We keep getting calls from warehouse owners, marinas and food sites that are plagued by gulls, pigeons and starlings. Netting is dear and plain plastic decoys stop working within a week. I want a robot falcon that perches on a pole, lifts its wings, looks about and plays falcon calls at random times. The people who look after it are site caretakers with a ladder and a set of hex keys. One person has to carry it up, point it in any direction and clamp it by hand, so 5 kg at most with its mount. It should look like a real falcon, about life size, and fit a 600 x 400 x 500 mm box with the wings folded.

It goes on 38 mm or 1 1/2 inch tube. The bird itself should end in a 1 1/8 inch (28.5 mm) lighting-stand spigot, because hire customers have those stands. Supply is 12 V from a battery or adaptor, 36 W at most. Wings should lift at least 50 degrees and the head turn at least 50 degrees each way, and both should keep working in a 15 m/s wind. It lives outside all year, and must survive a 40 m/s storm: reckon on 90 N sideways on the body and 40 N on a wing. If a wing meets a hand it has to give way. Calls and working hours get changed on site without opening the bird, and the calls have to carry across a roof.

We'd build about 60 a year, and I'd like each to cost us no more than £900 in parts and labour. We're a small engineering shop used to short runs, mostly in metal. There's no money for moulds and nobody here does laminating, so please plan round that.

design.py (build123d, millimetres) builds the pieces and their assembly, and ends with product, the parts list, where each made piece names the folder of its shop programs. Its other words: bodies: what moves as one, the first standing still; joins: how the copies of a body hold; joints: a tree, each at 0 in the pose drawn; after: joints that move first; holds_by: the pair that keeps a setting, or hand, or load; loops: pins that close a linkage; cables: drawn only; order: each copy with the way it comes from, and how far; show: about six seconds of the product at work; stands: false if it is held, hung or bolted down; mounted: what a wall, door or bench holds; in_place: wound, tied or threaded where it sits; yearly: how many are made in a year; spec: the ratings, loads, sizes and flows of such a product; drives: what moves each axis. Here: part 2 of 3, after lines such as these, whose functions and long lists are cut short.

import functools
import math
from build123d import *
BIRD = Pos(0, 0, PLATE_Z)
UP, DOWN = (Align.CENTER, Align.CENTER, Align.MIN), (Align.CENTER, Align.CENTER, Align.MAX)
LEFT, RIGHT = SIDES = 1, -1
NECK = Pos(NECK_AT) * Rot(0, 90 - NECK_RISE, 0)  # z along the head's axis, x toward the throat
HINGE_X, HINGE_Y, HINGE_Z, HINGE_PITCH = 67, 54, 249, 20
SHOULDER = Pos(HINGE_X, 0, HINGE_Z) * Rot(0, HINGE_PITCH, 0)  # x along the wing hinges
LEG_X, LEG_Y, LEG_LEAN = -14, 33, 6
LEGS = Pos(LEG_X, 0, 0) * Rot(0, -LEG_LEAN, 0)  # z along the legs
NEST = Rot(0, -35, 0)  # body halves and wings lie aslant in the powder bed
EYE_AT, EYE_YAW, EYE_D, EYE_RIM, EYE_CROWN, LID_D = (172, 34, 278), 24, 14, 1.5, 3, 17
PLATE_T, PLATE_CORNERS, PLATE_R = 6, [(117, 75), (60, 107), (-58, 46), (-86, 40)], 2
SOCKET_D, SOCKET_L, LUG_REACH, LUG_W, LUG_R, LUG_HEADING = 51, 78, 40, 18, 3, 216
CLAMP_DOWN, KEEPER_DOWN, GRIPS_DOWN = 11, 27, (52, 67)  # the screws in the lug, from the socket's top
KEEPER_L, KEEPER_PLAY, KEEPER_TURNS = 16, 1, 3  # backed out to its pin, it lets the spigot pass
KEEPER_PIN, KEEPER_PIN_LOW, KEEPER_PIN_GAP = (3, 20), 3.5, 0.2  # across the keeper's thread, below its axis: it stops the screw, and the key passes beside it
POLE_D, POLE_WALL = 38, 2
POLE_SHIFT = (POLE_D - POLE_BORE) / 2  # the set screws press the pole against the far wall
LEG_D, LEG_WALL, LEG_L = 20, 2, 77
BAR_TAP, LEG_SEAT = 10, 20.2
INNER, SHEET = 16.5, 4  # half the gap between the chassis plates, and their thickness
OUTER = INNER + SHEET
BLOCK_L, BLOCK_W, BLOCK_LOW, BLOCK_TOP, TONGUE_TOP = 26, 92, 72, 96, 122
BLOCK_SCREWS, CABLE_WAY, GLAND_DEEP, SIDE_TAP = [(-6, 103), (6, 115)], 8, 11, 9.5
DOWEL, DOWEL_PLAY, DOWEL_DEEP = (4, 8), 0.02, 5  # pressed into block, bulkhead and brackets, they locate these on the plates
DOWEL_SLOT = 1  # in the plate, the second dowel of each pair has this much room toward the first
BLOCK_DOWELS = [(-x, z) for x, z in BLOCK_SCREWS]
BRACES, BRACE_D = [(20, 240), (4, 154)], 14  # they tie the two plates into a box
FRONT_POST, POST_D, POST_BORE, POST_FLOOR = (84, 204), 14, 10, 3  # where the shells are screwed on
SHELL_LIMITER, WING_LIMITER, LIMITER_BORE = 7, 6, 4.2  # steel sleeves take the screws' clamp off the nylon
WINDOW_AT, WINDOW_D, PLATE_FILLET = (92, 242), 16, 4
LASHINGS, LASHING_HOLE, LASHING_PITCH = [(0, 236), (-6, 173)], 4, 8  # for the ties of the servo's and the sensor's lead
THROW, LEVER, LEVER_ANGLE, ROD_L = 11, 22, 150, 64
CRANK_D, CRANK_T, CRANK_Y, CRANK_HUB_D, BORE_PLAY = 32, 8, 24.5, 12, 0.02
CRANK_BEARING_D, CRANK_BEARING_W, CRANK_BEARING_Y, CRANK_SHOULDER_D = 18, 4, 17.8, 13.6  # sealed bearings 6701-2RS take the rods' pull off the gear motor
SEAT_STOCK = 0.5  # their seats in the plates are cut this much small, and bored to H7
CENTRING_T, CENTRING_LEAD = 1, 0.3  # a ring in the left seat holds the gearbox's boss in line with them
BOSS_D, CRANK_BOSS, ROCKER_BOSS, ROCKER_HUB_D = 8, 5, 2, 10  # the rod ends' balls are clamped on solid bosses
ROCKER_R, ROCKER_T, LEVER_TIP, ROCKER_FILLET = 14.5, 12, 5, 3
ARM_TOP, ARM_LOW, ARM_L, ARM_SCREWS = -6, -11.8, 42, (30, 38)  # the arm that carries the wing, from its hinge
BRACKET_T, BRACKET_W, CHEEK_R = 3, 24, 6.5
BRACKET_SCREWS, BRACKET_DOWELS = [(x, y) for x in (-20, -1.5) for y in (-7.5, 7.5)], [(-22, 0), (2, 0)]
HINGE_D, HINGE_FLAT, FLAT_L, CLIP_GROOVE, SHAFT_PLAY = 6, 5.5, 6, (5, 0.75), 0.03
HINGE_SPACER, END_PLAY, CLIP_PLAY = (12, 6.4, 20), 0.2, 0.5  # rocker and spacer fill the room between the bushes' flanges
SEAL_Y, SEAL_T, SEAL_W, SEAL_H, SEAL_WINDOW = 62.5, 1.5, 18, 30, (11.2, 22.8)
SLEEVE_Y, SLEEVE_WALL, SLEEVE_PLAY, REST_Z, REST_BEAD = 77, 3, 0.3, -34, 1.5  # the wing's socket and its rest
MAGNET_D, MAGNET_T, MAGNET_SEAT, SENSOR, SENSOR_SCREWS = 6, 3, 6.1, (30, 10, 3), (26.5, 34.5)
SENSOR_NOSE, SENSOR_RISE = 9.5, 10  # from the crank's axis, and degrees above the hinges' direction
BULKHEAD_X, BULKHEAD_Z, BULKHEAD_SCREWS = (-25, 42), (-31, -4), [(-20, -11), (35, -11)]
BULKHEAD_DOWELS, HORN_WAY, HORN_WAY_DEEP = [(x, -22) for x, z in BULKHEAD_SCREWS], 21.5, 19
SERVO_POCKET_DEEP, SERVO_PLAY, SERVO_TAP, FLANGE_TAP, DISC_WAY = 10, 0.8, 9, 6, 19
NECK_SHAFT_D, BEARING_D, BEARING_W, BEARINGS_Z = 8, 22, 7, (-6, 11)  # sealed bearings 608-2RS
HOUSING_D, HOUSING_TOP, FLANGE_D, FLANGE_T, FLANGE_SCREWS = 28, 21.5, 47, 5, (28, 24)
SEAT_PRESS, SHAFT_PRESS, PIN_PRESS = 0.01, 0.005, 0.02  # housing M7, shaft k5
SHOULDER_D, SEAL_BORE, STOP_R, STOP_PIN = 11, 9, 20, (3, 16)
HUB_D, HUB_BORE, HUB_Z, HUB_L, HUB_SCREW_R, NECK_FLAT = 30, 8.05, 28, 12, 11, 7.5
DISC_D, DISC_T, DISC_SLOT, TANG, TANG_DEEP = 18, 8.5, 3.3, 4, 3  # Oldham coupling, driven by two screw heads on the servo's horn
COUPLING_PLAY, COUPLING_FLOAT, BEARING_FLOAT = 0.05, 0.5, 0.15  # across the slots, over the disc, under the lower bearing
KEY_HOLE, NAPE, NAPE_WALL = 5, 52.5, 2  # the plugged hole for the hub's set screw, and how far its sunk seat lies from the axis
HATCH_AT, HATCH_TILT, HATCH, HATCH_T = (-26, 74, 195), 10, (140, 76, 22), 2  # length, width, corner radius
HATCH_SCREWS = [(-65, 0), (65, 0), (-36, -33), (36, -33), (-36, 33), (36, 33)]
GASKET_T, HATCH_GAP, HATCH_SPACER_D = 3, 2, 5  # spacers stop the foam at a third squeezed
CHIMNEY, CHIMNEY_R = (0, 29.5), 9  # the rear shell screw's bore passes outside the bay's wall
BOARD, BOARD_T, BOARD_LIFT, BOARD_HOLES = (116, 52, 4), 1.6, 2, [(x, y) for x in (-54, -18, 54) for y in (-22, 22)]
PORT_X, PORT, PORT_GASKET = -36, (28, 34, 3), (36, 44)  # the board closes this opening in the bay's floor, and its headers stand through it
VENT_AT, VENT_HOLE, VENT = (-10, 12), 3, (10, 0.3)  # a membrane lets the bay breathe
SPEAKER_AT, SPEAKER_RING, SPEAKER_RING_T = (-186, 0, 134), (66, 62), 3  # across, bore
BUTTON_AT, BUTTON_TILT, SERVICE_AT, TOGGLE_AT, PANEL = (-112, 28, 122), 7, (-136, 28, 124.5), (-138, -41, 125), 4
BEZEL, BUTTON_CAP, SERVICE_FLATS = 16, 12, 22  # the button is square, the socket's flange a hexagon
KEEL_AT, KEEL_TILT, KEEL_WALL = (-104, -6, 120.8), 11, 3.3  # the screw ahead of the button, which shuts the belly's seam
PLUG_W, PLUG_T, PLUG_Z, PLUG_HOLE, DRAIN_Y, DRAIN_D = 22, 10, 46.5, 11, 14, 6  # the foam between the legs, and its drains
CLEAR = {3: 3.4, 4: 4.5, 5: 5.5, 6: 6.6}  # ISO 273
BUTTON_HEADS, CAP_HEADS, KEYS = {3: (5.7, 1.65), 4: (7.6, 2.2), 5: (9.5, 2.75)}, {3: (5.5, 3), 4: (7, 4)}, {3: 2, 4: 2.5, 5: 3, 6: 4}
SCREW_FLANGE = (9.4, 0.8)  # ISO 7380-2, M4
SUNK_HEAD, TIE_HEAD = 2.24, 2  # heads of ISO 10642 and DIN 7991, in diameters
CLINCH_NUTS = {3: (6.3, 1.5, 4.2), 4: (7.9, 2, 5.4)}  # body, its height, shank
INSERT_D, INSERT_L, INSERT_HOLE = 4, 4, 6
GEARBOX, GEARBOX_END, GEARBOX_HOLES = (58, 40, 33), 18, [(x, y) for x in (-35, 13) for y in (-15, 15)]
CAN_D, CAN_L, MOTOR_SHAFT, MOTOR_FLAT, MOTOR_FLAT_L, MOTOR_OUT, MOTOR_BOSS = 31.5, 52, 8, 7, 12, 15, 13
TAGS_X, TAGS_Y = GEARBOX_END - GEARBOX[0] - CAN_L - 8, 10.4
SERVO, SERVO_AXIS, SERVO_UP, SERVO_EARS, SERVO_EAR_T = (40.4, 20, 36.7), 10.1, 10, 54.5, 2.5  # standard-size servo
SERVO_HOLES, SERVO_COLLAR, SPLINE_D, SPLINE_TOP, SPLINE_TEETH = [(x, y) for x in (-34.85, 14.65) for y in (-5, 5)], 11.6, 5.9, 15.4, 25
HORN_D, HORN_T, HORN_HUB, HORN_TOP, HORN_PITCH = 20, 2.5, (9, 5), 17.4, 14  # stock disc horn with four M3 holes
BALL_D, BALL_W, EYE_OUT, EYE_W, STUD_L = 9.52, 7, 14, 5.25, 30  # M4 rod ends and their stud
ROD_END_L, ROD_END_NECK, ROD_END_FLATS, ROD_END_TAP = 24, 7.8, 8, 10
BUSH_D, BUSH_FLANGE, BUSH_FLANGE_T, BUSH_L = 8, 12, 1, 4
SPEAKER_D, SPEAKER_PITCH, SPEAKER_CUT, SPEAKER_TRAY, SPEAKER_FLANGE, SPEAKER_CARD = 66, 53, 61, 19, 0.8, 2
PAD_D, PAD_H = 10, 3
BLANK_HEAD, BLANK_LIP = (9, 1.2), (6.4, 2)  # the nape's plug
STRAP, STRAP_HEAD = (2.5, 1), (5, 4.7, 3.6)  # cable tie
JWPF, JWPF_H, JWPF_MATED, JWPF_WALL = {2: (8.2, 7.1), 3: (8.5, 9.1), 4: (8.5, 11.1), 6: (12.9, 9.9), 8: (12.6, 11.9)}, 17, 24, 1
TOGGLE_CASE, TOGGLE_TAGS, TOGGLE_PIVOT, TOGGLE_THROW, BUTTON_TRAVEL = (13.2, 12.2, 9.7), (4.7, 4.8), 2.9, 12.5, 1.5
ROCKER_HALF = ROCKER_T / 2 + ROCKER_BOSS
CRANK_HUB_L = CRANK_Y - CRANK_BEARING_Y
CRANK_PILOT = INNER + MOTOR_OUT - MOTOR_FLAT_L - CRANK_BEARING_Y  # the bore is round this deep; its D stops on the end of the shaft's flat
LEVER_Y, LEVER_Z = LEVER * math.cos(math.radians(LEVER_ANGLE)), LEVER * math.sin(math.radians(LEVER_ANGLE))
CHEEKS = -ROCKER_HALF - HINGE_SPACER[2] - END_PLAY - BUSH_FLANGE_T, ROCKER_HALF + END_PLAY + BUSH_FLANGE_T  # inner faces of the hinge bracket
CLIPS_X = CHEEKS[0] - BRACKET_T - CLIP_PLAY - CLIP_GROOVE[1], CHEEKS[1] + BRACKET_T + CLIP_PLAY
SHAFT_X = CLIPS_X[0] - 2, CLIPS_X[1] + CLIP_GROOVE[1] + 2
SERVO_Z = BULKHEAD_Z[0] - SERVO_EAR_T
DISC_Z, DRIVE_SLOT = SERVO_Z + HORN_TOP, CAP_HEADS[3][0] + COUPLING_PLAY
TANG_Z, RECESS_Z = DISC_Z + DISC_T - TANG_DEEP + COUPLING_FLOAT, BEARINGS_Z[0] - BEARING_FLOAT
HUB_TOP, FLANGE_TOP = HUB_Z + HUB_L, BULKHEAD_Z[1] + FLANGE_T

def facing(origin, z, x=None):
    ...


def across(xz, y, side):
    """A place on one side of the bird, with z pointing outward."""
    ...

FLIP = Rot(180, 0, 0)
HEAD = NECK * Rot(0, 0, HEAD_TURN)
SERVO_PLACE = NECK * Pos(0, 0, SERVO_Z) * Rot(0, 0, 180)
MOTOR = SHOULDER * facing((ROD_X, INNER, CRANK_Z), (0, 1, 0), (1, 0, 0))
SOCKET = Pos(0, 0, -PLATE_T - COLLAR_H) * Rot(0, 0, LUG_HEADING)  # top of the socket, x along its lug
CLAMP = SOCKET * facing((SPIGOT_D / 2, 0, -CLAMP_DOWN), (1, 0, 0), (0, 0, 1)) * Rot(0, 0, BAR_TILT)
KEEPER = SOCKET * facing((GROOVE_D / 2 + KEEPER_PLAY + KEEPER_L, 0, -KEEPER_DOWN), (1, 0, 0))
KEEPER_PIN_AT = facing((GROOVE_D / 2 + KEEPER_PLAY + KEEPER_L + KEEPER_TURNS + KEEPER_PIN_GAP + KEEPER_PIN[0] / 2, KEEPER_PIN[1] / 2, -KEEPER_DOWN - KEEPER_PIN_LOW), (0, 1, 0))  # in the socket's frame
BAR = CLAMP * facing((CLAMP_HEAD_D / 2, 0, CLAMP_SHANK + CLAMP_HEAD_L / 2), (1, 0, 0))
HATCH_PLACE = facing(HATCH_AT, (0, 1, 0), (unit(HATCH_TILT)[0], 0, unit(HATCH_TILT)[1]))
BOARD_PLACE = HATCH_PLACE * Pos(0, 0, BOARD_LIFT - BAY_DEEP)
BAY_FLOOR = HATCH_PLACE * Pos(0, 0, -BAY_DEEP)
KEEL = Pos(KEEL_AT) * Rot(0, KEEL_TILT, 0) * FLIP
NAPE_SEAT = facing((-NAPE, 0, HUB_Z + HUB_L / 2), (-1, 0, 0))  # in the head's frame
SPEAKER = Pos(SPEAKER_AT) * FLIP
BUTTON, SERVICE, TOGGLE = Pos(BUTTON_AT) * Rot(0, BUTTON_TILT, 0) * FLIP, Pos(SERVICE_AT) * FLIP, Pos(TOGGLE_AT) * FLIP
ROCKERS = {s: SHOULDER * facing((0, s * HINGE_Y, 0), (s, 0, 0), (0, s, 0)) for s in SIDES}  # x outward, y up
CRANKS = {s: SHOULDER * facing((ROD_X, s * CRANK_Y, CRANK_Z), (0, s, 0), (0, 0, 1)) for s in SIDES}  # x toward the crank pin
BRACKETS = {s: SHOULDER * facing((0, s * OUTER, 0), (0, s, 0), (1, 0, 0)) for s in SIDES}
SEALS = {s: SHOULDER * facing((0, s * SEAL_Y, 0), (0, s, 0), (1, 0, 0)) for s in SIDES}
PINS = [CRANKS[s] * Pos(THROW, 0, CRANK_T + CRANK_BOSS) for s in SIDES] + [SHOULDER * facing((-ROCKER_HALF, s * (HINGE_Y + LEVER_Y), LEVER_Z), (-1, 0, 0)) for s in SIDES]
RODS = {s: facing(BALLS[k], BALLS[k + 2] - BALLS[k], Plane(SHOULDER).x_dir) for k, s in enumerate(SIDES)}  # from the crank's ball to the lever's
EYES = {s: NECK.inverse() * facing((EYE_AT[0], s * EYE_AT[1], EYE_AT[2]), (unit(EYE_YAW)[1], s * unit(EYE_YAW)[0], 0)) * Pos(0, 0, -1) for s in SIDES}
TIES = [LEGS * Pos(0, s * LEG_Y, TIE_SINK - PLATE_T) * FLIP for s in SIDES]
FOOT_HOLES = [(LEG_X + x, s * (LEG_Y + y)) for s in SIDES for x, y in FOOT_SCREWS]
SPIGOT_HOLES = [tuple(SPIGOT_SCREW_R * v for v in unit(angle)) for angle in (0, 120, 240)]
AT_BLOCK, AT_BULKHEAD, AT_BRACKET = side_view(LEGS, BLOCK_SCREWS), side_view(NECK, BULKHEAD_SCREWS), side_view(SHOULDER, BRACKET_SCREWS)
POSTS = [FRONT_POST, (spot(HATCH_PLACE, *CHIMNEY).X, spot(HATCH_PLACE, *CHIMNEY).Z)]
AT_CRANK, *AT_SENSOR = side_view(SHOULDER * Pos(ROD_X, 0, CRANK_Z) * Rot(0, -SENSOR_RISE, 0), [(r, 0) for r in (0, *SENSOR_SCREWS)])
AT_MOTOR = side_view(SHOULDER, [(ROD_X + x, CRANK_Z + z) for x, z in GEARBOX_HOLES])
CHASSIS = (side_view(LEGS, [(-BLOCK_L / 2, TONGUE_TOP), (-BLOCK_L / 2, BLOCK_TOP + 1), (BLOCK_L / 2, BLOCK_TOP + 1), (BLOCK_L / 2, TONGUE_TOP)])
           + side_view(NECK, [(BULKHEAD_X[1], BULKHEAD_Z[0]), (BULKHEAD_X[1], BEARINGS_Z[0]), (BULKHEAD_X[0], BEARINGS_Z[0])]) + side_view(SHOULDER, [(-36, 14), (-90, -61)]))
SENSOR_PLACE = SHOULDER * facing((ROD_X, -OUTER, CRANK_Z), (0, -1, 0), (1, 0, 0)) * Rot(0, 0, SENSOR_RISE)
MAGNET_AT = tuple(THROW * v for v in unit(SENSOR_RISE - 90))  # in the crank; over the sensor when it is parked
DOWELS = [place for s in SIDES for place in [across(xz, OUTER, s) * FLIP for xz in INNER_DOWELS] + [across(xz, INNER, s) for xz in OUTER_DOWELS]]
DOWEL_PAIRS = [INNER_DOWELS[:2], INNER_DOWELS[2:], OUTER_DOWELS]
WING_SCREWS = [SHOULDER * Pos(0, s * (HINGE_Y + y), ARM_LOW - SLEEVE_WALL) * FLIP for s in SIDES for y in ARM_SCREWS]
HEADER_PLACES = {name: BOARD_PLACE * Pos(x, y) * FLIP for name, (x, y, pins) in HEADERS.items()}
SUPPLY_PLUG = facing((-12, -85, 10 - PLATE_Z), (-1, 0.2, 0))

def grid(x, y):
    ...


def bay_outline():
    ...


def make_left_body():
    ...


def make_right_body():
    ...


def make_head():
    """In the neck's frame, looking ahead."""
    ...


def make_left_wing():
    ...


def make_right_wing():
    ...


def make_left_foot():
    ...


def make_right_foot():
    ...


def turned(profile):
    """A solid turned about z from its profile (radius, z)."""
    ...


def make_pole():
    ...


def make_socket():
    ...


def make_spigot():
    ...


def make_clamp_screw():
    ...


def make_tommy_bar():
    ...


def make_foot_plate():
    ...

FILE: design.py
def make_leg():
    with BuildPart() as leg:
        with BuildSketch(Plane.XY.offset(LEG_L)):
            Circle(LEG_D / 2)
            Circle(LEG_D / 2 - LEG_WALL, mode=Mode.SUBTRACT)
        extrude(amount=-LEG_L - LEG_D)
        split(bisect_by=Plane(Rot(0, LEG_LEAN, 0)))
    return leg.part


def thigh_plug_outline():
    with BuildSketch() as outline:
        Rectangle(PLUG_W, 2 * LEG_Y - LEG_D / 2)
        with GridLocations(0, 2 * LEG_Y, 1, 2):
            Circle(LEG_D / 2, mode=Mode.SUBTRACT)
        with GridLocations(PLUG_W, 2 * DRAIN_Y, 2, 2):
            Circle(DRAIN_D / 2, mode=Mode.SUBTRACT)
        Circle(PLUG_HOLE / 2, mode=Mode.SUBTRACT)
    return outline.sketch


def make_thigh_plug():
    with BuildPart() as plug:
        extrude(thigh_plug_outline(), amount=PLUG_T)
    return plug.part


# ---------------------------------------------------------------- chassis
def make_leg_block():
    with BuildPart() as block:
        with Locations((0, 0, BLOCK_LOW)):
            Box(BLOCK_L, BLOCK_W, BLOCK_TOP - BLOCK_LOW, align=UP)
            Box(BLOCK_L, 2 * INNER, TONGUE_TOP - BLOCK_LOW, align=UP)
        with Locations(*[Pos(0, s * LEG_Y, BLOCK_LOW) * FLIP for s in SIDES]):
            Hole(LEG_SEAT / 2, LEG_L - BLOCK_LOW)
            Hole(3, BLOCK_TOP - BLOCK_LOW)
        chamfer(block.faces().sort_by(Axis.Z)[0].edges().filter_by(GeomType.CIRCLE), 0.5)
        with Locations(Pos(0, 0, BLOCK_LOW) * FLIP):
            CounterBoreHole(CABLE_WAY / 2, 6, GLAND_DEEP, TONGUE_TOP - BLOCK_LOW)
        with Locations(*[across(xz, INNER, s) for s in SIDES for xz in BLOCK_SCREWS]):
            Hole(2.5, SIDE_TAP)
        with Locations(*[across(xz, INNER, s) for s in SIDES for xz in BLOCK_DOWELS]):
            Hole((DOWEL[0] - PIN_PRESS) / 2, DOWEL_DEEP)
    return block.part


def chassis_outline():
    with BuildSketch() as outline:
        Polygon(*CHASSIS, align=None)
        fillet(outline.vertices(), PLATE_FILLET)
        for d, holes in ((CLEAR[5], AT_BLOCK + BRACES), (CLEAR[4], AT_BULKHEAD + AT_MOTOR), (CRANK_BEARING_D - SEAT_STOCK, [AT_CRANK]), (CLINCH_NUTS[4][2], AT_BRACKET + POSTS),
                         (CLINCH_NUTS[3][2], AT_SENSOR), (WINDOW_D, [WINDOW_AT]), (LASHING_HOLE, [(x, z + s * LASHING_PITCH / 2) for x, z in LASHINGS for s in SIDES])):
            with Locations(*holes):
                Circle(d / 2, mode=Mode.SUBTRACT)
    return outline.sketch


def dowel_slots():
    """Each points at its pair's round hole, so that the two dowels' distance may scatter."""
    with BuildSketch() as slots:
        for (x0, y0), (x, y) in DOWEL_PAIRS:
            with Locations((x, y)):
                SlotCenterToCenter(DOWEL_SLOT, DOWEL[0] + DOWEL_PLAY, rotation=math.degrees(math.atan2(y - y0, x - x0)))
    return slots.sketch


def make_chassis_plate():
    with BuildPart() as plate:
        extrude(chassis_outline(), amount=SHEET, dir=(0, 0, 1))
        with Locations(*[first for first, second in DOWEL_PAIRS]):
            Hole((DOWEL[0] + DOWEL_PLAY) / 2)
        extrude(dowel_slots(), amount=SHEET, mode=Mode.SUBTRACT)
        with Locations(AT_CRANK):
            Hole(CRANK_BEARING_D / 2)
    return plate.part


def make_brace():
    with BuildPart() as brace:
        Cylinder(BRACE_D / 2, 2 * INNER)
        chamfer(brace.edges().filter_by(GeomType.CIRCLE), 0.3)
        with Locations(Pos(0, 0, INNER), FLIP * Pos(0, 0, INNER)):
            Hole(2.5, SIDE_TAP)
    return brace.part


# ---------------------------------------------------------------- wing drive
def cheek_outline():
    """A cheek of the wing bracket: across it, and up from the chassis plate."""
    reach, root = HINGE_Y - OUTER, 3 * BRACKET_T
    lean = math.degrees(math.acos(CHEEK_R / math.hypot(BRACKET_W / 2, reach - root)) - math.atan2(reach - root, BRACKET_W / 2))
    with BuildSketch() as outline:
        with BuildLine():
            tip = CenterArc((0, reach), CHEEK_R, lean, 180 - 2 * lean)
            Polyline(tip @ 1, (-BRACKET_W / 2, root), (-BRACKET_W / 2, 0), (BRACKET_W / 2, 0), (BRACKET_W / 2, root), tip @ 0)
        make_face()
    return outline.sketch


def make_wing_bracket():
    reach, span = HINGE_Y - OUTER, CHEEKS[1] - CHEEKS[0]
    with BuildPart() as bracket:
        with BuildSketch(Plane.XZ):
            with Locations((sum(CHEEKS) / 2, 2 * reach)):
                RectangleRounded(span + 2 * BRACKET_T, 4 * reach, 2 * BRACKET_T)
                RectangleRounded(span, 4 * reach - 2 * BRACKET_T, BRACKET_T, mode=Mode.SUBTRACT)
        extrude(amount=BRACKET_W, both=True)
        extrude(Plane.YZ * cheek_outline(), amount=span, both=True, mode=Mode.INTERSECT)
        with Locations(*BRACKET_SCREWS):
            Hole(CLEAR[4] / 2)
        with Locations(facing((0, 0, reach), (1, 0, 0))):
            Hole(BUSH_D / 2)
        with Locations(*BRACKET_DOWELS):
            Hole((DOWEL[0] - PIN_PRESS) / 2)
    return bracket.part


def rocker_outline():
    with BuildSketch() as outline:
        Circle(ROCKER_R)
        with Locations((0, ARM_LOW)):
            Rectangle(ARM_L, ARM_TOP - ARM_LOW, align=(Align.MIN, Align.MIN))
        with Locations(Rot(0, 0, LEVER_ANGLE) * Pos(LEVER / 2, 0)):
            SlotCenterToCenter(LEVER, 2 * LEVER_TIP)
        fillet(outline.vertices().filter_by(lambda v: abs(math.hypot(v.X, v.Y) - ROCKER_R) < 0.01 and abs(v.Y) > 1), ROCKER_FILLET)
        chamfer(outline.vertices().group_by(Axis.X)[-1], 0.8)
    return outline.sketch


def make_rocker():
    with BuildPart() as rocker:
        extrude(rocker_outline(), amount=ROCKER_T / 2, both=True)
        for boss, d, at in ((ROCKER_HUB_D, HINGE_D, (0, 0)), (BOSS_D, 4, (LEVER_Y, LEVER_Z))):
            with Locations(at):
                Cylinder(boss / 2, 2 * ROCKER_HALF)
                Hole(d / 2)
        with Locations(facing((0, 0, 0), (0, 1, 0))):  # the set screw turns away from the seal's lips
            Cylinder(2, ROCKER_R, align=UP, mode=Mode.SUBTRACT)
        with Locations(*[facing((x, ARM_TOP, 0), (0, 1, 0)) for x in ARM_SCREWS]):
            Hole(2, ARM_TOP - ARM_LOW)
    return rocker.part


def make_wing_shaft():
    r = (HINGE_D - SHAFT_PLAY) / 2
    with BuildPart() as shaft:
        with Locations((0, 0, SHAFT_X[0])):
            Cylinder(r, SHAFT_X[1] - SHAFT_X[0], align=UP)
        chamfer(shaft.edges().filter_by(GeomType.CIRCLE), 0.4)
        with Locations(*[(0, 0, z) for z in CLIPS_X]):
            Cylinder(r, CLIP_GROOVE[1], align=UP, mode=Mode.SUBTRACT)
            Cylinder(CLIP_GROOVE[0] / 2, CLIP_GROOVE[1], align=UP)
        with Locations((HINGE_FLAT, 0, 0)):
            Box(HINGE_D, HINGE_D, FLAT_L, mode=Mode.SUBTRACT)
    return shaft.part


def crank_bore():
    """The D of the motor's shaft."""
    with BuildSketch() as bore:
        Circle((MOTOR_SHAFT + BORE_PLAY) / 2)
        with Locations((-MOTOR_FLAT - BORE_PLAY / 2, 0)):
            Rectangle(MOTOR_SHAFT, MOTOR_SHAFT, mode=Mode.SUBTRACT)
    return bore.sketch


def make_crank():
    with BuildPart() as crank:
        Cylinder(CRANK_D / 2, CRANK_T, align=UP)
        Cylinder(CRANK_SHOULDER_D / 2, CRANK_HUB_L - CRANK_BEARING_W, align=DOWN)
        Cylinder((CRANK_HUB_D + SHAFT_PRESS) / 2, CRANK_HUB_L, align=DOWN)
        extrude(crank_bore(), amount=CRANK_T, both=True, mode=Mode.SUBTRACT)
        with Locations(Pos(0, 0, -CRANK_HUB_L) * FLIP):
            Hole((MOTOR_SHAFT + BORE_PLAY) / 2, CRANK_PILOT)
        chamfer(crank.faces().sort_by(Axis.Z)[0].inner_wires()[0].edges(), 0.3)
        with Locations((THROW, 0, CRANK_T + CRANK_BOSS)):
            Cylinder(BOSS_D / 2, CRANK_BOSS, align=DOWN)
            Hole(2, CRANK_T + CRANK_BOSS)
        with Locations(MAGNET_AT):
            Cylinder(MAGNET_SEAT / 2, MAGNET_T, align=UP, mode=Mode.SUBTRACT)
        with Locations(facing((0, 0, CRANK_T / 2), (1, 0, 0))):
            Cylinder(2, CRANK_D / 2, align=DOWN, mode=Mode.SUBTRACT)
    return crank.part


def make_centring_ring():
    with BuildPart() as ring:
        Cylinder((CRANK_BEARING_D + PIN_PRESS) / 2, CENTRING_T, align=UP)
        chamfer(ring.edges().sort_by(Axis.Z)[-1], CENTRING_LEAD)
        Hole((MOTOR_BOSS + BORE_PLAY) / 2)
        chamfer(ring.faces().sort_by(Axis.Z)[0].inner_wires()[0].edges(), CENTRING_LEAD)
    return ring.part


def seal_outline():
    with BuildSketch() as outline:
        RectangleRounded(SEAL_W, SEAL_H, 1.5)
        Rectangle(*SEAL_WINDOW, mode=Mode.SUBTRACT)
    return outline.sketch


def make_wing_seal():
    with BuildPart() as seal:
        extrude(seal_outline(), amount=SEAL_T)
    return seal.part


# ---------------------------------------------------------------- neck
def servo_pocket():
    with BuildSketch() as pocket, Locations((SERVO[0] / 2 - SERVO_AXIS, 0)):
        RectangleRounded(SERVO[0] + 2 * SERVO_PLAY, SERVO[1] + 2 * SERVO_PLAY, 3)
    return pocket.sketch


def make_bulkhead():
    with BuildPart() as bulkhead:
        with Locations((sum(BULKHEAD_X) / 2, 0, BULKHEAD_Z[0])):
            Box(BULKHEAD_X[1] - BULKHEAD_X[0], 2 * INNER, BULKHEAD_Z[1] - BULKHEAD_Z[0], align=UP)
        extrude(Plane.XY.offset(BULKHEAD_Z[0]) * servo_pocket(), amount=SERVO_POCKET_DEEP, mode=Mode.SUBTRACT)
        with Locations(Pos(0, 0, BULKHEAD_Z[0]) * FLIP):
            Hole(HORN_WAY / 2, HORN_WAY_DEEP)
        with Locations((0, 0, BULKHEAD_Z[1])):
            CounterBoreHole(DISC_WAY / 2, BEARING_D / 2, BULKHEAD_Z[1] - RECESS_Z)
            with GridLocations(*FLANGE_SCREWS, 2, 2):
                Hole(1.5, FLANGE_TAP)
        with Locations(*[Pos(-x, y, BULKHEAD_Z[0]) * FLIP for x, y in SERVO_HOLES]):
            Hole(2, SERVO_TAP)
        with Locations(*[across(xz, INNER, s) for s in SIDES for xz in BULKHEAD_SCREWS]):
            Hole(2, SIDE_TAP)
        with Locations(*[across(xz, INNER, s) for s in SIDES for xz in BULKHEAD_DOWELS]):
            Hole((DOWEL[0] - PIN_PRESS) / 2, DOWEL_DEEP)
    return bulkhead.part


def make_bearing_housing():
    r, seat, low = (BEARING_D - SEAT_PRESS) / 2, BEARINGS_Z[1] + BEARING_W, BULKHEAD_Z[1]
    with BuildPart() as housing:
        add(turned([(r + 0.5, low), (FLANGE_D / 2, low), (FLANGE_D / 2, FLANGE_TOP), (HOUSING_D / 2, FLANGE_TOP), (HOUSING_D / 2, HOUSING_TOP - 1), (HOUSING_D / 2 - 1, HOUSING_TOP),
                    (SEAL_BORE / 2, HOUSING_TOP), (SEAL_BORE / 2, seat + 0.5), (r - 1.5, seat + 0.5), (r - 1.5, seat), (r, seat), (r, low + 0.5)]))
        with Locations((0, 0, FLANGE_TOP)):
            with GridLocations(*FLANGE_SCREWS, 2, 2):
                Hole(CLEAR[3] / 2, FLANGE_T)
            with Locations((-STOP_R, 0)):
                Hole((STOP_PIN[0] - PIN_PRESS) / 2, FLANGE_T)
    return housing.part


def make_neck_shaft():
    r, low, high = (NECK_SHAFT_D + SHAFT_PRESS) / 2, BEARINGS_Z[0] + BEARING_W, BEARINGS_Z[1]
    with BuildPart() as shaft:
        add(turned([(0, TANG_Z), (r - 0.4, TANG_Z), (r, TANG_Z + 0.4), (r, low), (SHOULDER_D / 2, low), (SHOULDER_D / 2, high), (r, high), (r, HUB_TOP - 0.5), (r - 0.5, HUB_TOP), (0, HUB_TOP)]))
        with Locations(*[(s * (TANG / 2 + r), 0, TANG_Z) for s in SIDES]):
            Box(2 * r, 2 * r, TANG_DEEP + 0.5, align=UP, mode=Mode.SUBTRACT)
        with Locations((-NECK_FLAT, 0, HUB_Z + HUB_L / 2)):
            Box(2 * r, 2 * r, FLAT_L, mode=Mode.SUBTRACT)
    return shaft.part


def make_head_hub():
    with BuildPart() as hub:
        Cylinder(HUB_D / 2, HUB_L, align=UP)
        chamfer(hub.edges().sort_by(Axis.Z)[-1], 0.5)
        with Locations(FLIP):
            CounterSinkHole(HUB_BORE / 2, HUB_BORE / 2 + 0.5, HUB_L, 90)
        with Locations((0, HUB_SCREW_R), (0, -HUB_SCREW_R)):
            Hole(CLEAR[3] / 2)
        with Locations(facing((0, 0, HUB_L / 2), (1, 0, 0))):
            Cylinder(2, HUB_D / 2, align=DOWN, mode=Mode.SUBTRACT)
    return hub.part


def make_coupling_disc():
    with BuildPart() as disc:
        Cylinder(DISC_D / 2, DISC_T, align=UP)
        Box(DISC_D, DRIVE_SLOT, DISC_SLOT, align=UP, mode=Mode.SUBTRACT)
        with Locations((0, 0, DISC_T)):
            Box(TANG + COUPLING_PLAY, DISC_D, TANG_DEEP, align=DOWN, mode=Mode.SUBTRACT)
    return disc.part


# ---------------------------------------------------------------- electrics
def hatch_outline(gasket=False):
    with BuildSketch() as outline:
        RectangleRounded(*HATCH)
        if gasket:
            add(bay_outline(), mode=Mode.SUBTRACT)
        with Locations(*HATCH_SCREWS):
            Circle((HATCH_SPACER_D if gasket else CLEAR[3]) / 2, mode=Mode.SUBTRACT)
    return outline.sketch


def make_hatch():
    with BuildPart() as hatch:
        extrude(hatch_outline(), amount=HATCH_T)
    return hatch.part


def make_hatch_gasket():
    with BuildPart() as gasket:
        extrude(hatch_outline(gasket=True), amount=GASKET_T)
    return gasket.part


def speaker_ring_outline():
    with BuildSketch() as outline:
        RectangleRounded(SPEAKER_RING[0] + 4, SPEAKER_RING[0] + 4, 14)
        Circle(SPEAKER_RING[1] / 2, mode=Mode.SUBTRACT)
    return outline.sketch


def make_speaker_ring():
    with BuildPart() as ring:
        extrude(speaker_ring_outline(), amount=SPEAKER_RING_T)
        with GridLocations(SPEAKER_PITCH, SPEAKER_PITCH, 2, 2):
            Hole(1.5)
    return ring.part


def board_outline():
    with BuildSketch() as outline:
        RectangleRounded(*BOARD)
        with Locations(CHIMNEY):
            Circle(CHIMNEY_R + 1, mode=Mode.SUBTRACT)
    return outline.sketch


def make_board():
    with BuildPart() as board:
        extrude(board_outline(), amount=BOARD_T)
        with Locations(*BOARD_HOLES):
            Hole(1.6)
    return board.part


def board_gasket_outline():
    """Four of the board's bosses locate it, and stop it at a third squeezed."""
    with BuildSketch() as outline:
        with Locations((PORT_X, 0)):
            Rectangle(*PORT_GASKET)
            RectangleRounded(*PORT, mode=Mode.SUBTRACT)
        with Locations(*BOARD_HOLES):
            Circle(INSERT_D, mode=Mode.SUBTRACT)
    return outline.sketch


def make_board_gasket():
    with BuildPart() as gasket:
        extrude(board_gasket_outline(), amount=GASKET_T)
    return gasket.part


# ---------------------------------------------------------------- bought parts
def make_screw(head, d, length, cone=SUNK_HEAD):
    """ISO 7380 "button", ISO 4762 "cap", ISO 10642 "sunk" or ISO 4026 "set" screw."""
    r, (across_head, high) = d / 2, {"button": BUTTON_HEADS, "cap": CAP_HEADS}.get(head, {d: (d, 0)})[d]
    top = {"button": [(r, 0), (across_head / 2, 0), (across_head / 2, 0.15 * high), (0.42 * across_head, 0.6 * high), (0.25 * across_head, high), (0, high)],
           "cap": [(r, 0), (across_head / 2, 0), (across_head / 2, high), (0, high)],
           "sunk": [(r, r - r * cone), (r * cone, 0), (0, 0)],
           "set": [(r, 0), (0, 0)]}[head]
    with BuildPart() as screw:
        add(turned([(0, -length), (0.8 * r, -length), (r, 0.2 * r - length), *top]))
        with BuildSketch(Plane.XY.offset(high)):
            RegularPolygon({"cap": KEYS[d] + 0.5, "set": r}.get(head, KEYS[d]) / 2, 6, major_radius=False)
        extrude(amount=-0.4 * d, mode=Mode.SUBTRACT)
    return screw.part


def make_flanged_screw(length):
    with BuildPart() as screw:
        Cylinder(SCREW_FLANGE[0] / 2, SCREW_FLANGE[1], align=UP)
        Cylinder(2, SCREW_FLANGE[1], align=UP, mode=Mode.SUBTRACT)
        add(make_screw("button", 4, length))
    return screw.part


def make_ring(outside, bore, high, low=0):
    """Washers, spacers, inserts and bearing rings."""
    return turned([(bore / 2, low), (outside / 2, low), (outside / 2, high), (bore / 2, high)])


def make_pin(d, length):
    """Dowel pins and magnets."""
    return turned([(0, 0), (d / 2 - 0.2, 0), (d / 2, 0.2), (d / 2, length - 0.2), (d / 2 - 0.2, length), (0, length)])


def make_nut(d, flats, high):
    with BuildPart() as nut:
        with BuildSketch():
            RegularPolygon(flats / 2, 6, major_radius=False)
            Circle(d / 2, mode=Mode.SUBTRACT)
        extrude(amount=high)
    return nut.part


def make_stud():
    with BuildPart() as stud:
        Cylinder(2, STUD_L, align=DOWN)
    return stud.part


def make_clinch_nut(d):
    body, high, shank = CLINCH_NUTS[d]
    return turned([(d / 2, -0.9), (shank / 2, -0.9), (shank / 2, 0), (body / 2, 0), (body / 2, high), (d / 2, high)])


def make_e_clip():
    with BuildPart() as clip:
        with BuildSketch():
            Circle(5.5)
            Circle(CLIP_GROOVE[0] / 2, mode=Mode.SUBTRACT)
            Rectangle(6, 4.1, align=(Align.MIN, Align.CENTER), mode=Mode.SUBTRACT)
        extrude(amount=0.7)
    return clip.part


def make_bush():
    low = BUSH_FLANGE_T - BUSH_L
    return turned([(HINGE_D / 2, low), (BUSH_D / 2 - 0.3, low), (BUSH_D / 2, low + 0.5), (BUSH_D / 2, 0), (BUSH_FLANGE / 2, 0), (BUSH_FLANGE / 2, BUSH_FLANGE_T), (HINGE_D / 2, BUSH_FLANGE_T)])


def make_rod_end():
    with BuildPart() as body:
        Cylinder(EYE_OUT / 2, EYE_W, rotation=(90, 0, 0))
        fillet(body.edges().filter_by(GeomType.CIRCLE), 0.6)
        with BuildSketch(Plane.XY.offset(-ROD_END_L)):
            RegularPolygon(ROD_END_FLATS / 2, 6, major_radius=False)
        extrude(amount=4)
        with Locations((0, 0, -ROD_END_L)):
            Cylinder(ROD_END_NECK / 2, ROD_END_L - EYE_OUT / 2 - 2, align=UP)
            Cylinder(2, ROD_END_TAP, align=UP, mode=Mode.SUBTRACT)
        with Locations((0, 0, -EYE_OUT / 2 - 2)):
            Cone(ROD_END_NECK / 2, EYE_W / 2 - 0.6, 3, align=UP)
        Sphere(BALL_D / 2 + 0.03, mode=Mode.SUBTRACT)
    return body.part


def make_rod_end_ball():
    with BuildPart() as ball:
        Sphere(BALL_D / 2)
        Box(BALL_D, BALL_W, BALL_D, mode=Mode.INTERSECT)
        Cylinder(2, BALL_W, rotation=(90, 0, 0), mode=Mode.SUBTRACT)
    return ball.part


def make_gearbox():
    middle = GEARBOX_END - GEARBOX[0] / 2
    with BuildPart() as gearbox:
        with Locations((middle, 0, 0)):
            Box(*GEARBOX, align=DOWN)
        fillet(gearbox.edges().filter_by(Axis.Z), 3)
        with BuildSketch(Plane.XY.offset(-2)), Locations((middle, 0)):  # the joint under the cover plate
            RectangleRounded(GEARBOX[0], GEARBOX[1], 3)
            RectangleRounded(GEARBOX[0] - 0.8, GEARBOX[1] - 0.8, 2.6, mode=Mode.SUBTRACT)
        extrude(amount=-0.4, mode=Mode.SUBTRACT)
        Cylinder(MOTOR_BOSS / 2, 1, align=UP)
        Hole(MOTOR_SHAFT / 2 + 0.05)
        with Locations(*GEARBOX_HOLES):
            Hole(2, 6)
    return gearbox.part

def make_motor_can():
    with BuildPart() as can:
        with Locations(facing((GEARBOX_END - GEARBOX[0], 0, -GEARBOX[2] / 2), (-1, 0, 0))):
            Cylinder(CAN_D / 2, CAN_L, align=UP)
            fillet(can.faces().sort_by(Axis.X)[0].edges(), 1.5)
            Cylinder(0.2 * CAN_D, CAN_L + 2.4, align=UP)
    return can.part


def make_motor_tags():
    with BuildPart() as tags:
        with Locations(*[(TAGS_X + 4, s * TAGS_Y, -GEARBOX[2] / 2) for s in SIDES]):
            Box(8, 0.5, 2.8)
            Cylinder(0.6, 3, rotation=(90, 0, 0), mode=Mode.SUBTRACT)
    return tags.part


def make_motor_shaft():
    with BuildPart() as shaft:
        with Locations((0, 0, -GEARBOX[2] / 2)):
            Cylinder(MOTOR_SHAFT / 2, GEARBOX[2] + 2 * MOTOR_OUT)
        chamfer(shaft.edges().filter_by(GeomType.CIRCLE), 0.4)
        with Locations((MOTOR_FLAT, 0, MOTOR_OUT), (MOTOR_FLAT, 0, -GEARBOX[2] - MOTOR_OUT)):
            Box(MOTOR_SHAFT, MOTOR_SHAFT, 2 * MOTOR_FLAT_L, mode=Mode.SUBTRACT)
    return shaft.part


def make_servo():
    with BuildPart() as case:
        with Locations((SERVO_AXIS - SERVO[0] / 2, 0, SERVO_UP)):
            Box(*SERVO, align=DOWN)
            with Locations((0, 0, -SERVO_UP)):
                Box(SERVO_EARS, SERVO[1], SERVO_EAR_T, align=UP)
        fillet(case.edges().filter_by(Axis.Z).filter_by(lambda e: abs(e.center().X + SERVO_AXIS) > SERVO[0] / 2 + 1), 1.5)
        Cylinder(6.5, SERVO_COLLAR, align=UP)
        with Locations((-8, 0, 0)):
            Cylinder(5, SERVO_COLLAR, align=UP)
        with Locations((SERVO_AXIS, 0, SERVO_UP - SERVO[2] + 4)):  # where the lead comes out
            Box(3, 4.5, 1.9, mode=Mode.SUBTRACT)
        with Locations((0, 0, SERVO_COLLAR)):
            Hole(SPLINE_D / 2 + 0.2, 2)
        with Locations(*SERVO_HOLES):
            Hole(2.2)
    return case.part


def make_servo_output():
    with BuildPart() as output:
        with Locations((0, 0, SPLINE_TOP)):
            Cylinder(SPLINE_D / 2, SPLINE_TOP - SERVO_COLLAR + 2, align=DOWN)
            with PolarLocations(SPLINE_D / 2, SPLINE_TEETH):
                Box(0.6, 0.3, 3.4, align=DOWN, mode=Mode.SUBTRACT)
            Hole(1.5, 4.8)
    return output.part


def make_servo_horn():
    with BuildPart() as horn:
        with Locations((0, 0, HORN_TOP)):
            Cylinder(HORN_D / 2, HORN_T, align=DOWN)
            Cylinder(HORN_HUB[0] / 2, HORN_HUB[1], align=DOWN)
            Hole(1.6)
            with PolarLocations(HORN_PITCH / 2, 4):
                Hole(1.5)
        with BuildSketch(Plane.XY.offset(SPLINE_TOP)):
            Circle(SPLINE_D / 2)
            with PolarLocations(SPLINE_D / 2, SPLINE_TEETH):
                Rectangle(0.5, 0.3, mode=Mode.SUBTRACT)
        extrude(amount=-HORN_HUB[1], mode=Mode.SUBTRACT)
    return horn.part


def make_nape_plug():
    r, lip = KEY_HOLE / 2 + 0.1, -NAPE_WALL - BLANK_LIP[1]
    return turned([(0, lip), (r - 0.5, lip), (BLANK_LIP[0] / 2, -NAPE_WALL), (r, -NAPE_WALL), (r, 0), (BLANK_HEAD[0] / 2, 0), (BLANK_HEAD[0] / 2, BLANK_HEAD[1] / 2), (r, BLANK_HEAD[1]), (0, BLANK_HEAD[1])])


def make_v_ring():
    return turned([(3.7, 1.5), (5.3, 1.5), (6.2, -0.3), (7.2, -0.3), (6.2, 2), (7, 2.2), (6.5, 4.5), (3.7, 4.5)])


def make_rest_pad():
    with BuildPart() as pad:
        Cone(4.2, PAD_D / 2, PAD_H, align=DOWN)
    return pad.part


def make_eye():
    with BuildPart() as eye:
        with BuildSketch(Plane.XZ):
            with BuildLine():
                Polyline((0, EYE_RIM + EYE_CROWN), (0, 0), (EYE_D / 2, 0), (EYE_D / 2, EYE_RIM))
                TangentArc((0, EYE_RIM + EYE_CROWN), (EYE_D / 2, EYE_RIM), tangent=(1, 0))
            make_face()
        revolve(axis=Axis.Z)
    return eye.part


def make_sensor():
    """Flat Hall switch; its origin lies on the crank's axis, and its chip under the magnet."""
    with BuildPart() as sensor:
        with Locations((SENSOR_NOSE + SENSOR[0] / 2, 0, 0)):
            Box(*SENSOR, align=UP)
        fillet(sensor.edges().filter_by(Axis.Z), 2)
        with Locations(*[(r, 0) for r in SENSOR_SCREWS]):
            Hole(1.6)
    return sensor.part


def make_gland():
    with BuildPart() as gland:
        add(turned([(3.25, -8), (6, -8), (6, 5.5), (8.35, 5.5), (8.35, 16), (7.9, 17.5), (6, 22), (3.25, 22)]))
        add(make_nut(12, 15, 3.5))
    return gland.part


def make_vent():
    with BuildPart() as vent:
        Cylinder(VENT[0] / 2, VENT[1], align=UP)
    return vent.part


def make_cable_tie():
    """Closed through a pair of holes in the chassis plate, whose outer face is z = 0; the lead runs along x."""
    wide, deep, (band, thick) = LASHING_PITCH - LASHING_HOLE + 1, SHEET + 2.4, STRAP
    with BuildPart() as tie:
        with BuildSketch(Plane.YZ), Locations((0, -deep / 2)):
            RectangleRounded(wide + 2 * thick, deep + 2 * thick, thick + 0.4)
            RectangleRounded(wide, deep, 0.4, mode=Mode.SUBTRACT)
        extrude(amount=band / 2, both=True)
        Box(STRAP_HEAD[1], STRAP_HEAD[0], STRAP_HEAD[2], align=UP)
    return tie.part


def make_speaker():
    rim, floor = SPEAKER_CUT / 2 - 1, -SPEAKER_TRAY
    with BuildPart() as speaker:
        add(turned([(0, floor - 14), (22.5, floor - 14), (22.5, floor), (25.5, floor), (rim, 0), (SPEAKER_D / 2 - 0.5, 0), (SPEAKER_D / 2 - 0.5, SPEAKER_CARD), (rim, SPEAKER_CARD),
                    (rim - 0.5, 1), (rim - 3.5, 3), (rim - 6, 1), (9.5, floor + 3.5), (5, floor + 6), (0, floor + 7)]))
        with BuildSketch():
            RectangleRounded(SPEAKER_PITCH + 7.2, SPEAKER_PITCH + 7.2, 3.6)
            Circle(rim + 0.5, mode=Mode.SUBTRACT)
            with GridLocations(SPEAKER_PITCH, SPEAKER_PITCH, 2, 2):
                Circle(1.8, mode=Mode.SUBTRACT)
        extrude(amount=SPEAKER_FLANGE)
        with Locations((-3, -25, floor - 0.25), (3, -25, floor - 0.25)):  # solder tags
            Box(2.4, 8, 0.5)
    return speaker.part


def make_button():
    with BuildPart() as button:
        add(turned([(0, -18), (5, -18), (5, -12), (6, -12), (6, 0), (0, 0)]))
        with BuildSketch():
            RectangleRounded(BEZEL, BEZEL, 2)
        extrude(amount=6, taper=7)
        with BuildSketch(Plane.XY.offset(2.5)):
            RectangleRounded(BUTTON_CAP + 0.2, BUTTON_CAP + 0.2, 1.1)
        extrude(amount=6, mode=Mode.SUBTRACT)
        with Locations((-2.5, 0, -18), (2.5, 0, -18)):
            Box(0.5, 2.2, 5, align=DOWN)
    return button.part


def make_button_cap():
    with BuildPart() as cap:
        with BuildSketch(Plane.XY.offset(2.5 + BUTTON_TRAVEL)):
            RectangleRounded(BUTTON_CAP, BUTTON_CAP, 1)
        extrude(amount=7)
        chamfer(cap.faces().sort_by(Axis.Z)[-1].edges(), 0.4)
    return cap.part


def make_service_socket():
    with BuildPart() as socket:
        add(turned([(0, -15), (8, -15), (8, 0), (12.5, 0), (12.5, 2.4), (10.5, 3.5), (7, 3.5), (7, 10), (5, 10), (5, 2), (0, 2)]))
        with BuildSketch():
            RegularPolygon(SERVICE_FLATS / 2, 6, major_radius=False)
        extrude(amount=15, both=True, mode=Mode.INTERSECT)
        with PolarLocations(2.5, 3):
            Cylinder(0.7, 19, align=DOWN)
    return socket.part


def make_service_cap():
    with BuildPart() as cap:
        add(turned([(7, 3.5), (8.5, 3.5), (8, 6), (8.5, 11.5), (9.5, 12), (9.5, 14), (0, 14), (0, 10), (7, 10)]))
        with Locations((-8, 0, 13)):  # tab
            Box(8, 6, 1.6)
        with BuildSketch(Plane.XZ):  # tether
            with Locations((8.5, 8.7)):
                Ellipse(6, 5)
                Ellipse(4.8, 3.8, mode=Mode.SUBTRACT)
                Rectangle(8, 12, align=(Align.MAX, Align.CENTER), mode=Mode.SUBTRACT)
        extrude(amount=1.5, both=True)
        with Locations((7.8, 0, 4.3), (7.8, 0, 13.1)):
            Box(1.4, 3, 1.2)
    return cap.part


def make_toggle():
    with BuildPart() as toggle:
        with Locations((0, 0, -PANEL)):
            Box(*TOGGLE_CASE, align=DOWN)
            Cylinder(3, 9, align=UP)
            with Locations((0, 0, -TOGGLE_CASE[2])), GridLocations(*TOGGLE_TAGS, 3, 2):
                Box(0.8, 2, 4.2, align=DOWN)
        with Locations((0, 0, TOGGLE_PIVOT)):
            Sphere(2.55, mode=Mode.SUBTRACT)
            Cone(2.2, 2.9, 2.5, align=UP, mode=Mode.SUBTRACT)
    return toggle.part


def make_toggle_lever():
    with BuildPart() as lever:
        Sphere(2.5)
        Cone(1.6, 2.2, 10, align=UP)
        with Locations((0, 0, 10)):
            Sphere(2.3)
    return lever.part


def make_header(pins):
    width, length = JWPF[pins]
    with BuildPart() as header:
        Box(width, length, JWPF_H, align=UP)
        with Locations((0, 0, JWPF_MATED - JWPF_H)):
            Box(width - 2 * JWPF_WALL, length - 2 * JWPF_WALL, JWPF_H, align=UP, mode=Mode.SUBTRACT)
            Box(width, 3, JWPF_H, align=(Align.MAX, Align.CENTER, Align.MIN), mode=Mode.SUBTRACT)  # way of the latch, which keys the plug
    return header.part


def make_plug(pins):
    width, length = JWPF[pins]
    with BuildPart() as plug, Locations((0, 0, JWPF_MATED)):
        Box(width - 2 * JWPF_WALL - 0.1, length - 2 * JWPF_WALL - 0.1, JWPF_H, align=DOWN)
        Box(width / 2, 2.9, JWPF_H, align=(Align.MAX, Align.CENTER, Align.MAX))
    return plug.part


def make_supply_plug():
    """M12, A-coded, IEC 61076-2-101."""
    with BuildPart() as plug:
        add(turned([(0, 9), (4.35, 9), (4.35, 0), (6, 0), (6, 8.5), (10, 8.5), (10, 14), (9.5, 14), (9.5, 45), (8.7, 45), (8.7, 55), (3.1, 55), (3.1, 43), (0, 43)]))
        with Locations((0, 0, 9)), PolarLocations(2.75, 4, start_angle=45):
            Cylinder(0.5, 7.5, align=DOWN)
    return plug.part


if __name__ == "__main__":
    chassis_plate, leg, bracket, rocker, wing_shaft, crank, seal = make_chassis_plate(), make_leg(), make_wing_bracket(), make_rocker(), make_wing_shaft(), make_crank(), make_wing_seal()
    m3x8, m3x10, m3x16, m4x10, m5x12 = make_screw("button", 3, 8), make_screw("button", 3, 10), make_screw("cap", 3, 16), make_screw("button", 4, 10), make_screw("button", 5, 12)
    insert, m4_clinch, rod_end, m4_nut, dowel = make_ring(INSERT_D, 3, 0, -INSERT_L), make_clinch_nut(4), make_rod_end(), make_nut(4, 7, 2), make_pin(*DOWEL)
    rod_ends = [end for s in SIDES for end in (RODS[s] * FLIP, RODS[s] * Pos(0, 0, ROD_L) * Rot(0, 0, 90))]
    assembly = Compound(children=[
        Rot(0, 0, LUG_HEADING) * Pos(POLE_SHIFT, 0, 0) * make_pole(),  # Pole-1
        BIRD * SOCKET * make_socket(),  # Socket-1
        *[BIRD * SOCKET * facing((POLE_SHIFT + POLE_D / 2 + 20, 0, -down), (1, 0, 0)) * make_screw("set", 6, 20) for down in GRIPS_DOWN],  # Pole screw
        BIRD * KEEPER * make_screw("set", 6, KEEPER_L),  # Keeper screw-1
        BIRD * SOCKET * KEEPER_PIN_AT * FLIP * make_pin(*KEEPER_PIN),  # Keeper pin-1
        BIRD * CLAMP * make_clamp_screw(),  # Clamp screw-1
        BIRD * BAR * make_tommy_bar(),  # Tommy bar-1
        BIRD * BAR * make_screw("button", 5, 8),  # Bar screw-1
        BIRD * SUPPLY_PLUG * make_supply_plug(),  # Supply plug-1
        BIRD * Pos(0, 0, -PLATE_T) * make_spigot(),  # Spigot-1
        BIRD * make_foot_plate(),  # Foot plate-1
        *[BIRD * Pos(x, y) * make_screw("sunk", 6, 16) for x, y in SPIGOT_HOLES],  # Spigot screw
        BIRD * Pos(LEG_X, LEG_Y) * make_left_foot(),  # Left foot-1
        BIRD * Pos(LEG_X, -LEG_Y) * make_right_foot(),  # Right foot-1
        *[BIRD * Pos(x, y) * FLIP * insert for x, y in FOOT_HOLES],  # Foot insert
        *[BIRD * Pos(x, y, -PLATE_T) * FLIP * make_screw("sunk", 3, 10) for x, y in FOOT_HOLES],  # Foot screw
        *[BIRD * LEGS * Pos(0, s * LEG_Y) * leg for s in SIDES],  # Leg
        *[BIRD * tie * make_screw("sunk", 6, 100, TIE_HEAD) for tie in TIES],  # Tie bolt
        BIRD * LEGS * make_leg_block(),  # Leg block-1
        BIRD * LEGS * Pos(0, 0, BLOCK_LOW) * FLIP * make_gland(),  # Cable gland-1
        BIRD * LEGS * Pos(0, 0, PLUG_Z) * make_thigh_plug(),  # Thigh plug-1
        *[BIRD * across((0, 0), y, RIGHT) * chassis_plate for y in (-OUTER, INNER)],  # Chassis plate
        *[BIRD * across(xz, INNER, s) * FLIP * m4_clinch for s in SIDES for xz in AT_BRACKET + POSTS],  # Chassis nut
        *[BIRD * across(xz, INNER, RIGHT) * FLIP * make_clinch_nut(3) for xz in AT_SENSOR],  # Sensor nut
        *[BIRD * place * dowel for place in DOWELS],  # Dowel
        *[BIRD * across(xz, 0, LEFT) * make_brace() for xz in BRACES],  # Brace
        *[BIRD * across(xz, OUTER, s) * m5x12 for s in SIDES for xz in BRACES],  # Brace screw
        *[BIRD * across(xz, OUTER, s) * m5x12 for s in SIDES for xz in AT_BLOCK],  # Block screw
        *[BIRD * across(xz, OUTER, s) * make_screw("button", 4, 12) for s in SIDES for xz in AT_BULKHEAD],  # Bulkhead screw
        *[BIRD * across(xz, OUTER, RIGHT) * make_cable_tie() for xz in LASHINGS],  # Cable tie
        BIRD * MOTOR * make_centring_ring(),  # Centring ring-1
        BIRD * MOTOR * make_gearbox(),  # Wing gearbox-1
        BIRD * MOTOR * make_motor_can(),  # Wing motor-1
        BIRD * MOTOR * make_motor_tags(),  # Wing motor tags-1
        BIRD * MOTOR * Rot(0, 0, 90) * make_motor_shaft(),  # Wing motor shaft-1
        *[BIRD * across(xz, OUTER, LEFT) * make_ring(9, 4.3, 0.8) for xz in AT_MOTOR],  # Motor washer
        *[BIRD * across(xz, OUTER + 0.8, LEFT) * m4x10 for xz in AT_MOTOR],  # Motor screw
        BIRD * SENSOR_PLACE * make_sensor(),  # Hall sensor-1
        *[BIRD * across(xz, OUTER + SENSOR[2], RIGHT) * m3x10 for xz in AT_SENSOR],  # Sensor screw
        *[BIRD * CRANKS[s] * crank for s in SIDES],  # Crank
        *[BIRD * CRANKS[s] * facing((MOTOR_SHAFT / 2 - MOTOR_FLAT - 10, 0, CRANK_T / 2), (-1, 0, 0)) * make_screw("set", 4, 10) for s in SIDES],  # Crank screw
        *[BIRD * CRANKS[s] * Pos(0, 0, -CRANK_HUB_L) * make_ring(13.9, CRANK_HUB_D, CRANK_BEARING_W) for s in SIDES],  # Crank bearing inner ring
        *[BIRD * CRANKS[s] * Pos(0, 0, -CRANK_HUB_L) * make_ring(CRANK_BEARING_D, 14, CRANK_BEARING_W) for s in SIDES],  # Crank bearing outer ring
        BIRD * CRANKS[RIGHT] * Pos(MAGNET_AT) * make_pin(MAGNET_D, MAGNET_T),  # Magnet-1
        *[BIRD * BRACKETS[s] * bracket for s in SIDES],  # Wing bracket
        *[BIRD * across(xz, OUTER + BRACKET_T, s) * m4x10 for s in SIDES for xz in AT_BRACKET],  # Bracket screw
        *[BIRD * SHOULDER * facing((x, s * HINGE_Y, 0), (way, 0, 0)) * make_bush() for s in SIDES for x, way in zip(CHEEKS, (1, -1))],  # Bush
        *[BIRD * SHOULDER * facing((0, s * HINGE_Y, 0), (1, 0, 0), (0, 0, 1)) * wing_shaft for s in SIDES],  # Wing shaft
        *[BIRD * SHOULDER * facing((x + 0.025, s * HINGE_Y, 0), (1, 0, 0), (0, 0, -1)) * make_e_clip() for s in SIDES for x in CLIPS_X],  # E-clip
        *[BIRD * ROCKERS[s] * rocker for s in SIDES],  # Rocker
        *[BIRD * ROCKERS[s] * facing((0, HINGE_FLAT - HINGE_D / 2 + 10, 0), (0, 1, 0)) * make_screw("set", 4, 10) for s in SIDES],  # Rocker screw
        *[BIRD * SHOULDER * facing((-ROCKER_HALF, s * HINGE_Y, 0), (-1, 0, 0)) * make_ring(*HINGE_SPACER) for s in SIDES],  # Hinge spacer
        *[BIRD * pin * Pos(0, 0, BALL_W / 2) * Rot(90, 0, 0) * make_rod_end_ball() for pin in PINS],  # Rod end ball
        *[BIRD * pin * Pos(0, 0, BALL_W) * make_screw("cap", 4, 16) for pin in PINS],  # Pin screw
        *[BIRD * end * rod_end for end in rod_ends],  # Rod end
        *[BIRD * end * Pos(0, 0, -ROD_END_L) * FLIP * m4_nut for end in rod_ends],  # Rod nut
        *[BIRD * RODS[s] * Pos(0, 0, (ROD_L + STUD_L) / 2) * make_stud() for s in SIDES],  # Rod
        BIRD * NECK * make_bulkhead(),  # Neck bulkhead-1
        BIRD * SERVO_PLACE * make_servo(),  # Neck servo-1
        BIRD * HEAD * Pos(0, 0, SERVO_Z) * make_servo_output(),  # Neck servo output-1
        BIRD * HEAD * Pos(0, 0, SERVO_Z) * make_servo_horn(),  # Servo horn-1
        BIRD * HEAD * Pos(0, 0, DISC_Z) * make_screw("cap", 3, 6),  # Horn screw-1
        *[BIRD * HEAD * Pos(s * HORN_PITCH / 2, 0, DISC_Z) * make_screw("cap", 3, 5) for s in SIDES],  # Drive screw
        *[BIRD * SERVO_PLACE * Pos(x, y) * FLIP * make_screw("cap", 4, 10) for x, y in SERVO_HOLES],  # Servo screw
        BIRD * HEAD * Pos(0, 0, DISC_Z) * make_coupling_disc(),  # Coupling disc-1
        BIRD * HEAD * make_neck_shaft(),  # Neck shaft-1
        *[BIRD * NECK * Pos(0, 0, z) * make_ring(12.5, NECK_SHAFT_D, BEARING_W) for z in BEARINGS_Z],  # Bearing inner ring
        *[BIRD * NECK * Pos(0, 0, z) * make_ring(BEARING_D, 12.6, BEARING_W) for z in BEARINGS_Z],  # Bearing outer ring
        BIRD * NECK * make_bearing_housing(),  # Bearing housing-1
        *[BIRD * NECK * Pos(0, 0, FLANGE_TOP) * place * make_screw("cap", 3, 10) for place in grid(*FLANGE_SCREWS)],  # Housing screw
        BIRD * NECK * Pos(-STOP_R, 0, BULKHEAD_Z[1]) * make_pin(*STOP_PIN),  # Stop pin-1
        BIRD * NECK * Pos(0, 0, HOUSING_TOP) * make_v_ring(),  # V-ring-1
        BIRD * HEAD * Pos(0, 0, HUB_Z) * make_head_hub(),  # Head hub-1
        BIRD * HEAD * facing((NECK_SHAFT_D / 2 - NECK_FLAT - 10, 0, HUB_Z + HUB_L / 2), (-1, 0, 0)) * make_screw("set", 4, 10),  # Hub set screw-1
        BIRD * HEAD * NAPE_SEAT * make_nape_plug(),  # Nape plug-1
        *[BIRD * HEAD * Pos(0, s * HUB_SCREW_R, HUB_Z) * FLIP * m3x16 for s in SIDES],  # Hub screw
        *[BIRD * HEAD * Pos(0, s * HUB_SCREW_R, HUB_TOP) * FLIP * insert for s in SIDES],  # Head insert
        BIRD * HEAD * make_head(),  # Head-1
        *[BIRD * HEAD * EYES[s] * make_eye() for s in SIDES],  # Eye
        BIRD * NEST.inverse() * make_left_body(),  # Left body-1
        BIRD * NEST.inverse() * make_right_body(),  # Right body-1
        *[BIRD * across(xz, OUTER, s) * make_ring(SHELL_LIMITER, LIMITER_BORE, POST_FLOOR) for s in SIDES for xz in POSTS],  # Shell limiter
        *[BIRD * across(xz, OUTER + POST_FLOOR, s) * make_flanged_screw(10) for s in SIDES for xz in POSTS],  # Shell screw
        BIRD * KEEL * Pos(0, 0, -KEEL_WALL) * insert,  # Keel insert-1
        BIRD * KEEL * make_screw("cap", 3, 8),  # Keel screw-1
        *[BIRD * SEALS[s] * seal for s in SIDES],  # Wing seal
        *[BIRD * SHOULDER * facing((0, s * (SLEEVE_Y - PAD_H), REST_Z), (0, -s, 0)) * make_rest_pad() for s in SIDES],  # Rest pad
        BIRD * NEST.inverse() * make_left_wing(),  # Left wing-1
        BIRD * NEST.inverse() * make_right_wing(),  # Right wing-1
        *[BIRD * place * make_ring(WING_LIMITER, LIMITER_BORE, 0, -SLEEVE_WALL) for place in WING_SCREWS],  # Wing limiter
        *[BIRD * place * make_screw("button", 4, 8) for place in WING_SCREWS],  # Wing screw
        BIRD * SPEAKER * make_speaker(),  # Speaker-1
        BIRD * Pos(SPEAKER_AT) * make_speaker_ring(),  # Speaker ring-1
        *[BIRD * SPEAKER * Pos(0, 0, 10 - SPEAKER_RING_T) * place * m3x10 for place in grid(SPEAKER_PITCH, SPEAKER_PITCH)],  # Speaker screw
        BIRD * BUTTON * make_button(),  # Test button-1
        BIRD * BUTTON * make_button_cap(),  # Test button cap-1
        BIRD * BUTTON * Pos(0, 0, -PANEL) * FLIP * make_nut(12, 14, 3),  # Button nut-1
        BIRD * SERVICE * make_service_socket(),  # Service socket-1
        BIRD * SERVICE * Rot(0, 0, -25) * make_service_cap(),  # Service cap-1
        BIRD * SERVICE * Pos(0, 0, -PANEL) * FLIP * make_nut(16, 19, 3),  # Service nut-1
        BIRD * TOGGLE * make_toggle(),  # Power switch-1
        BIRD * TOGGLE * Pos(0, 0, TOGGLE_PIVOT) * make_toggle_lever(),  # Power switch lever-1
        BIRD * TOGGLE * make_nut(6, 8, 2),  # Switch nut-1
        BIRD * BOARD_PLACE * make_board(),  # Board-1
        *[BIRD * BOARD_PLACE * Pos(x, y) * insert for x, y in BOARD_HOLES],  # Board insert
        *[BIRD * BOARD_PLACE * Pos(x, y, BOARD_T) * make_screw("button", 3, 6) for x, y in BOARD_HOLES],  # Board screw
        BIRD * BAY_FLOOR * make_board_gasket(),  # Board gasket-1
        BIRD * BAY_FLOOR * Pos(VENT_AT) * make_vent(),  # Vent-1
        BIRD * HEADER_PLACES["switch"] * make_header(2),  # Two-pin header-1
        BIRD * HEADER_PLACES["servo"] * make_header(3),  # Three-pin header-1
        BIRD * HEADER_PLACES["supply"] * make_header(4),  # Four-pin header-1
        BIRD * HEADER_PLACES["wing"] * make_header(6),  # Six-pin header-1
        BIRD * HEADER_PLACES["tail"] * make_header(8),  # Eight-pin header-1
        BIRD * HEADER_PLACES["switch"] * make_plug(2),  # Two-pin plug-1
        BIRD * HEADER_PLACES["servo"] * make_plug(3),  # Three-pin plug-1
        BIRD * HEADER_PLACES["supply"] * make_plug(4),  # Four-pin plug-1
        BIRD * HEADER_PLACES["wing"] * make_plug(6),  # Six-pin plug-1
        BIRD * HEADER_PLACES["tail"] * make_plug(8),  # Eight-pin plug-1
        *[BIRD * HATCH_PLACE * Pos(x, y) * insert for x, y in HATCH_SCREWS],  # Hatch insert
        BIRD * HATCH_PLACE * make_hatch_gasket(),  # Hatch gasket-1
        *[BIRD * HATCH_PLACE * Pos(x, y) * make_ring(HATCH_SPACER_D, 3.2, HATCH_GAP) for x, y in HATCH_SCREWS],  # Hatch spacer
        BIRD * HATCH_PLACE * Pos(0, 0, HATCH_GAP) * make_hatch(),  # Hatch-1
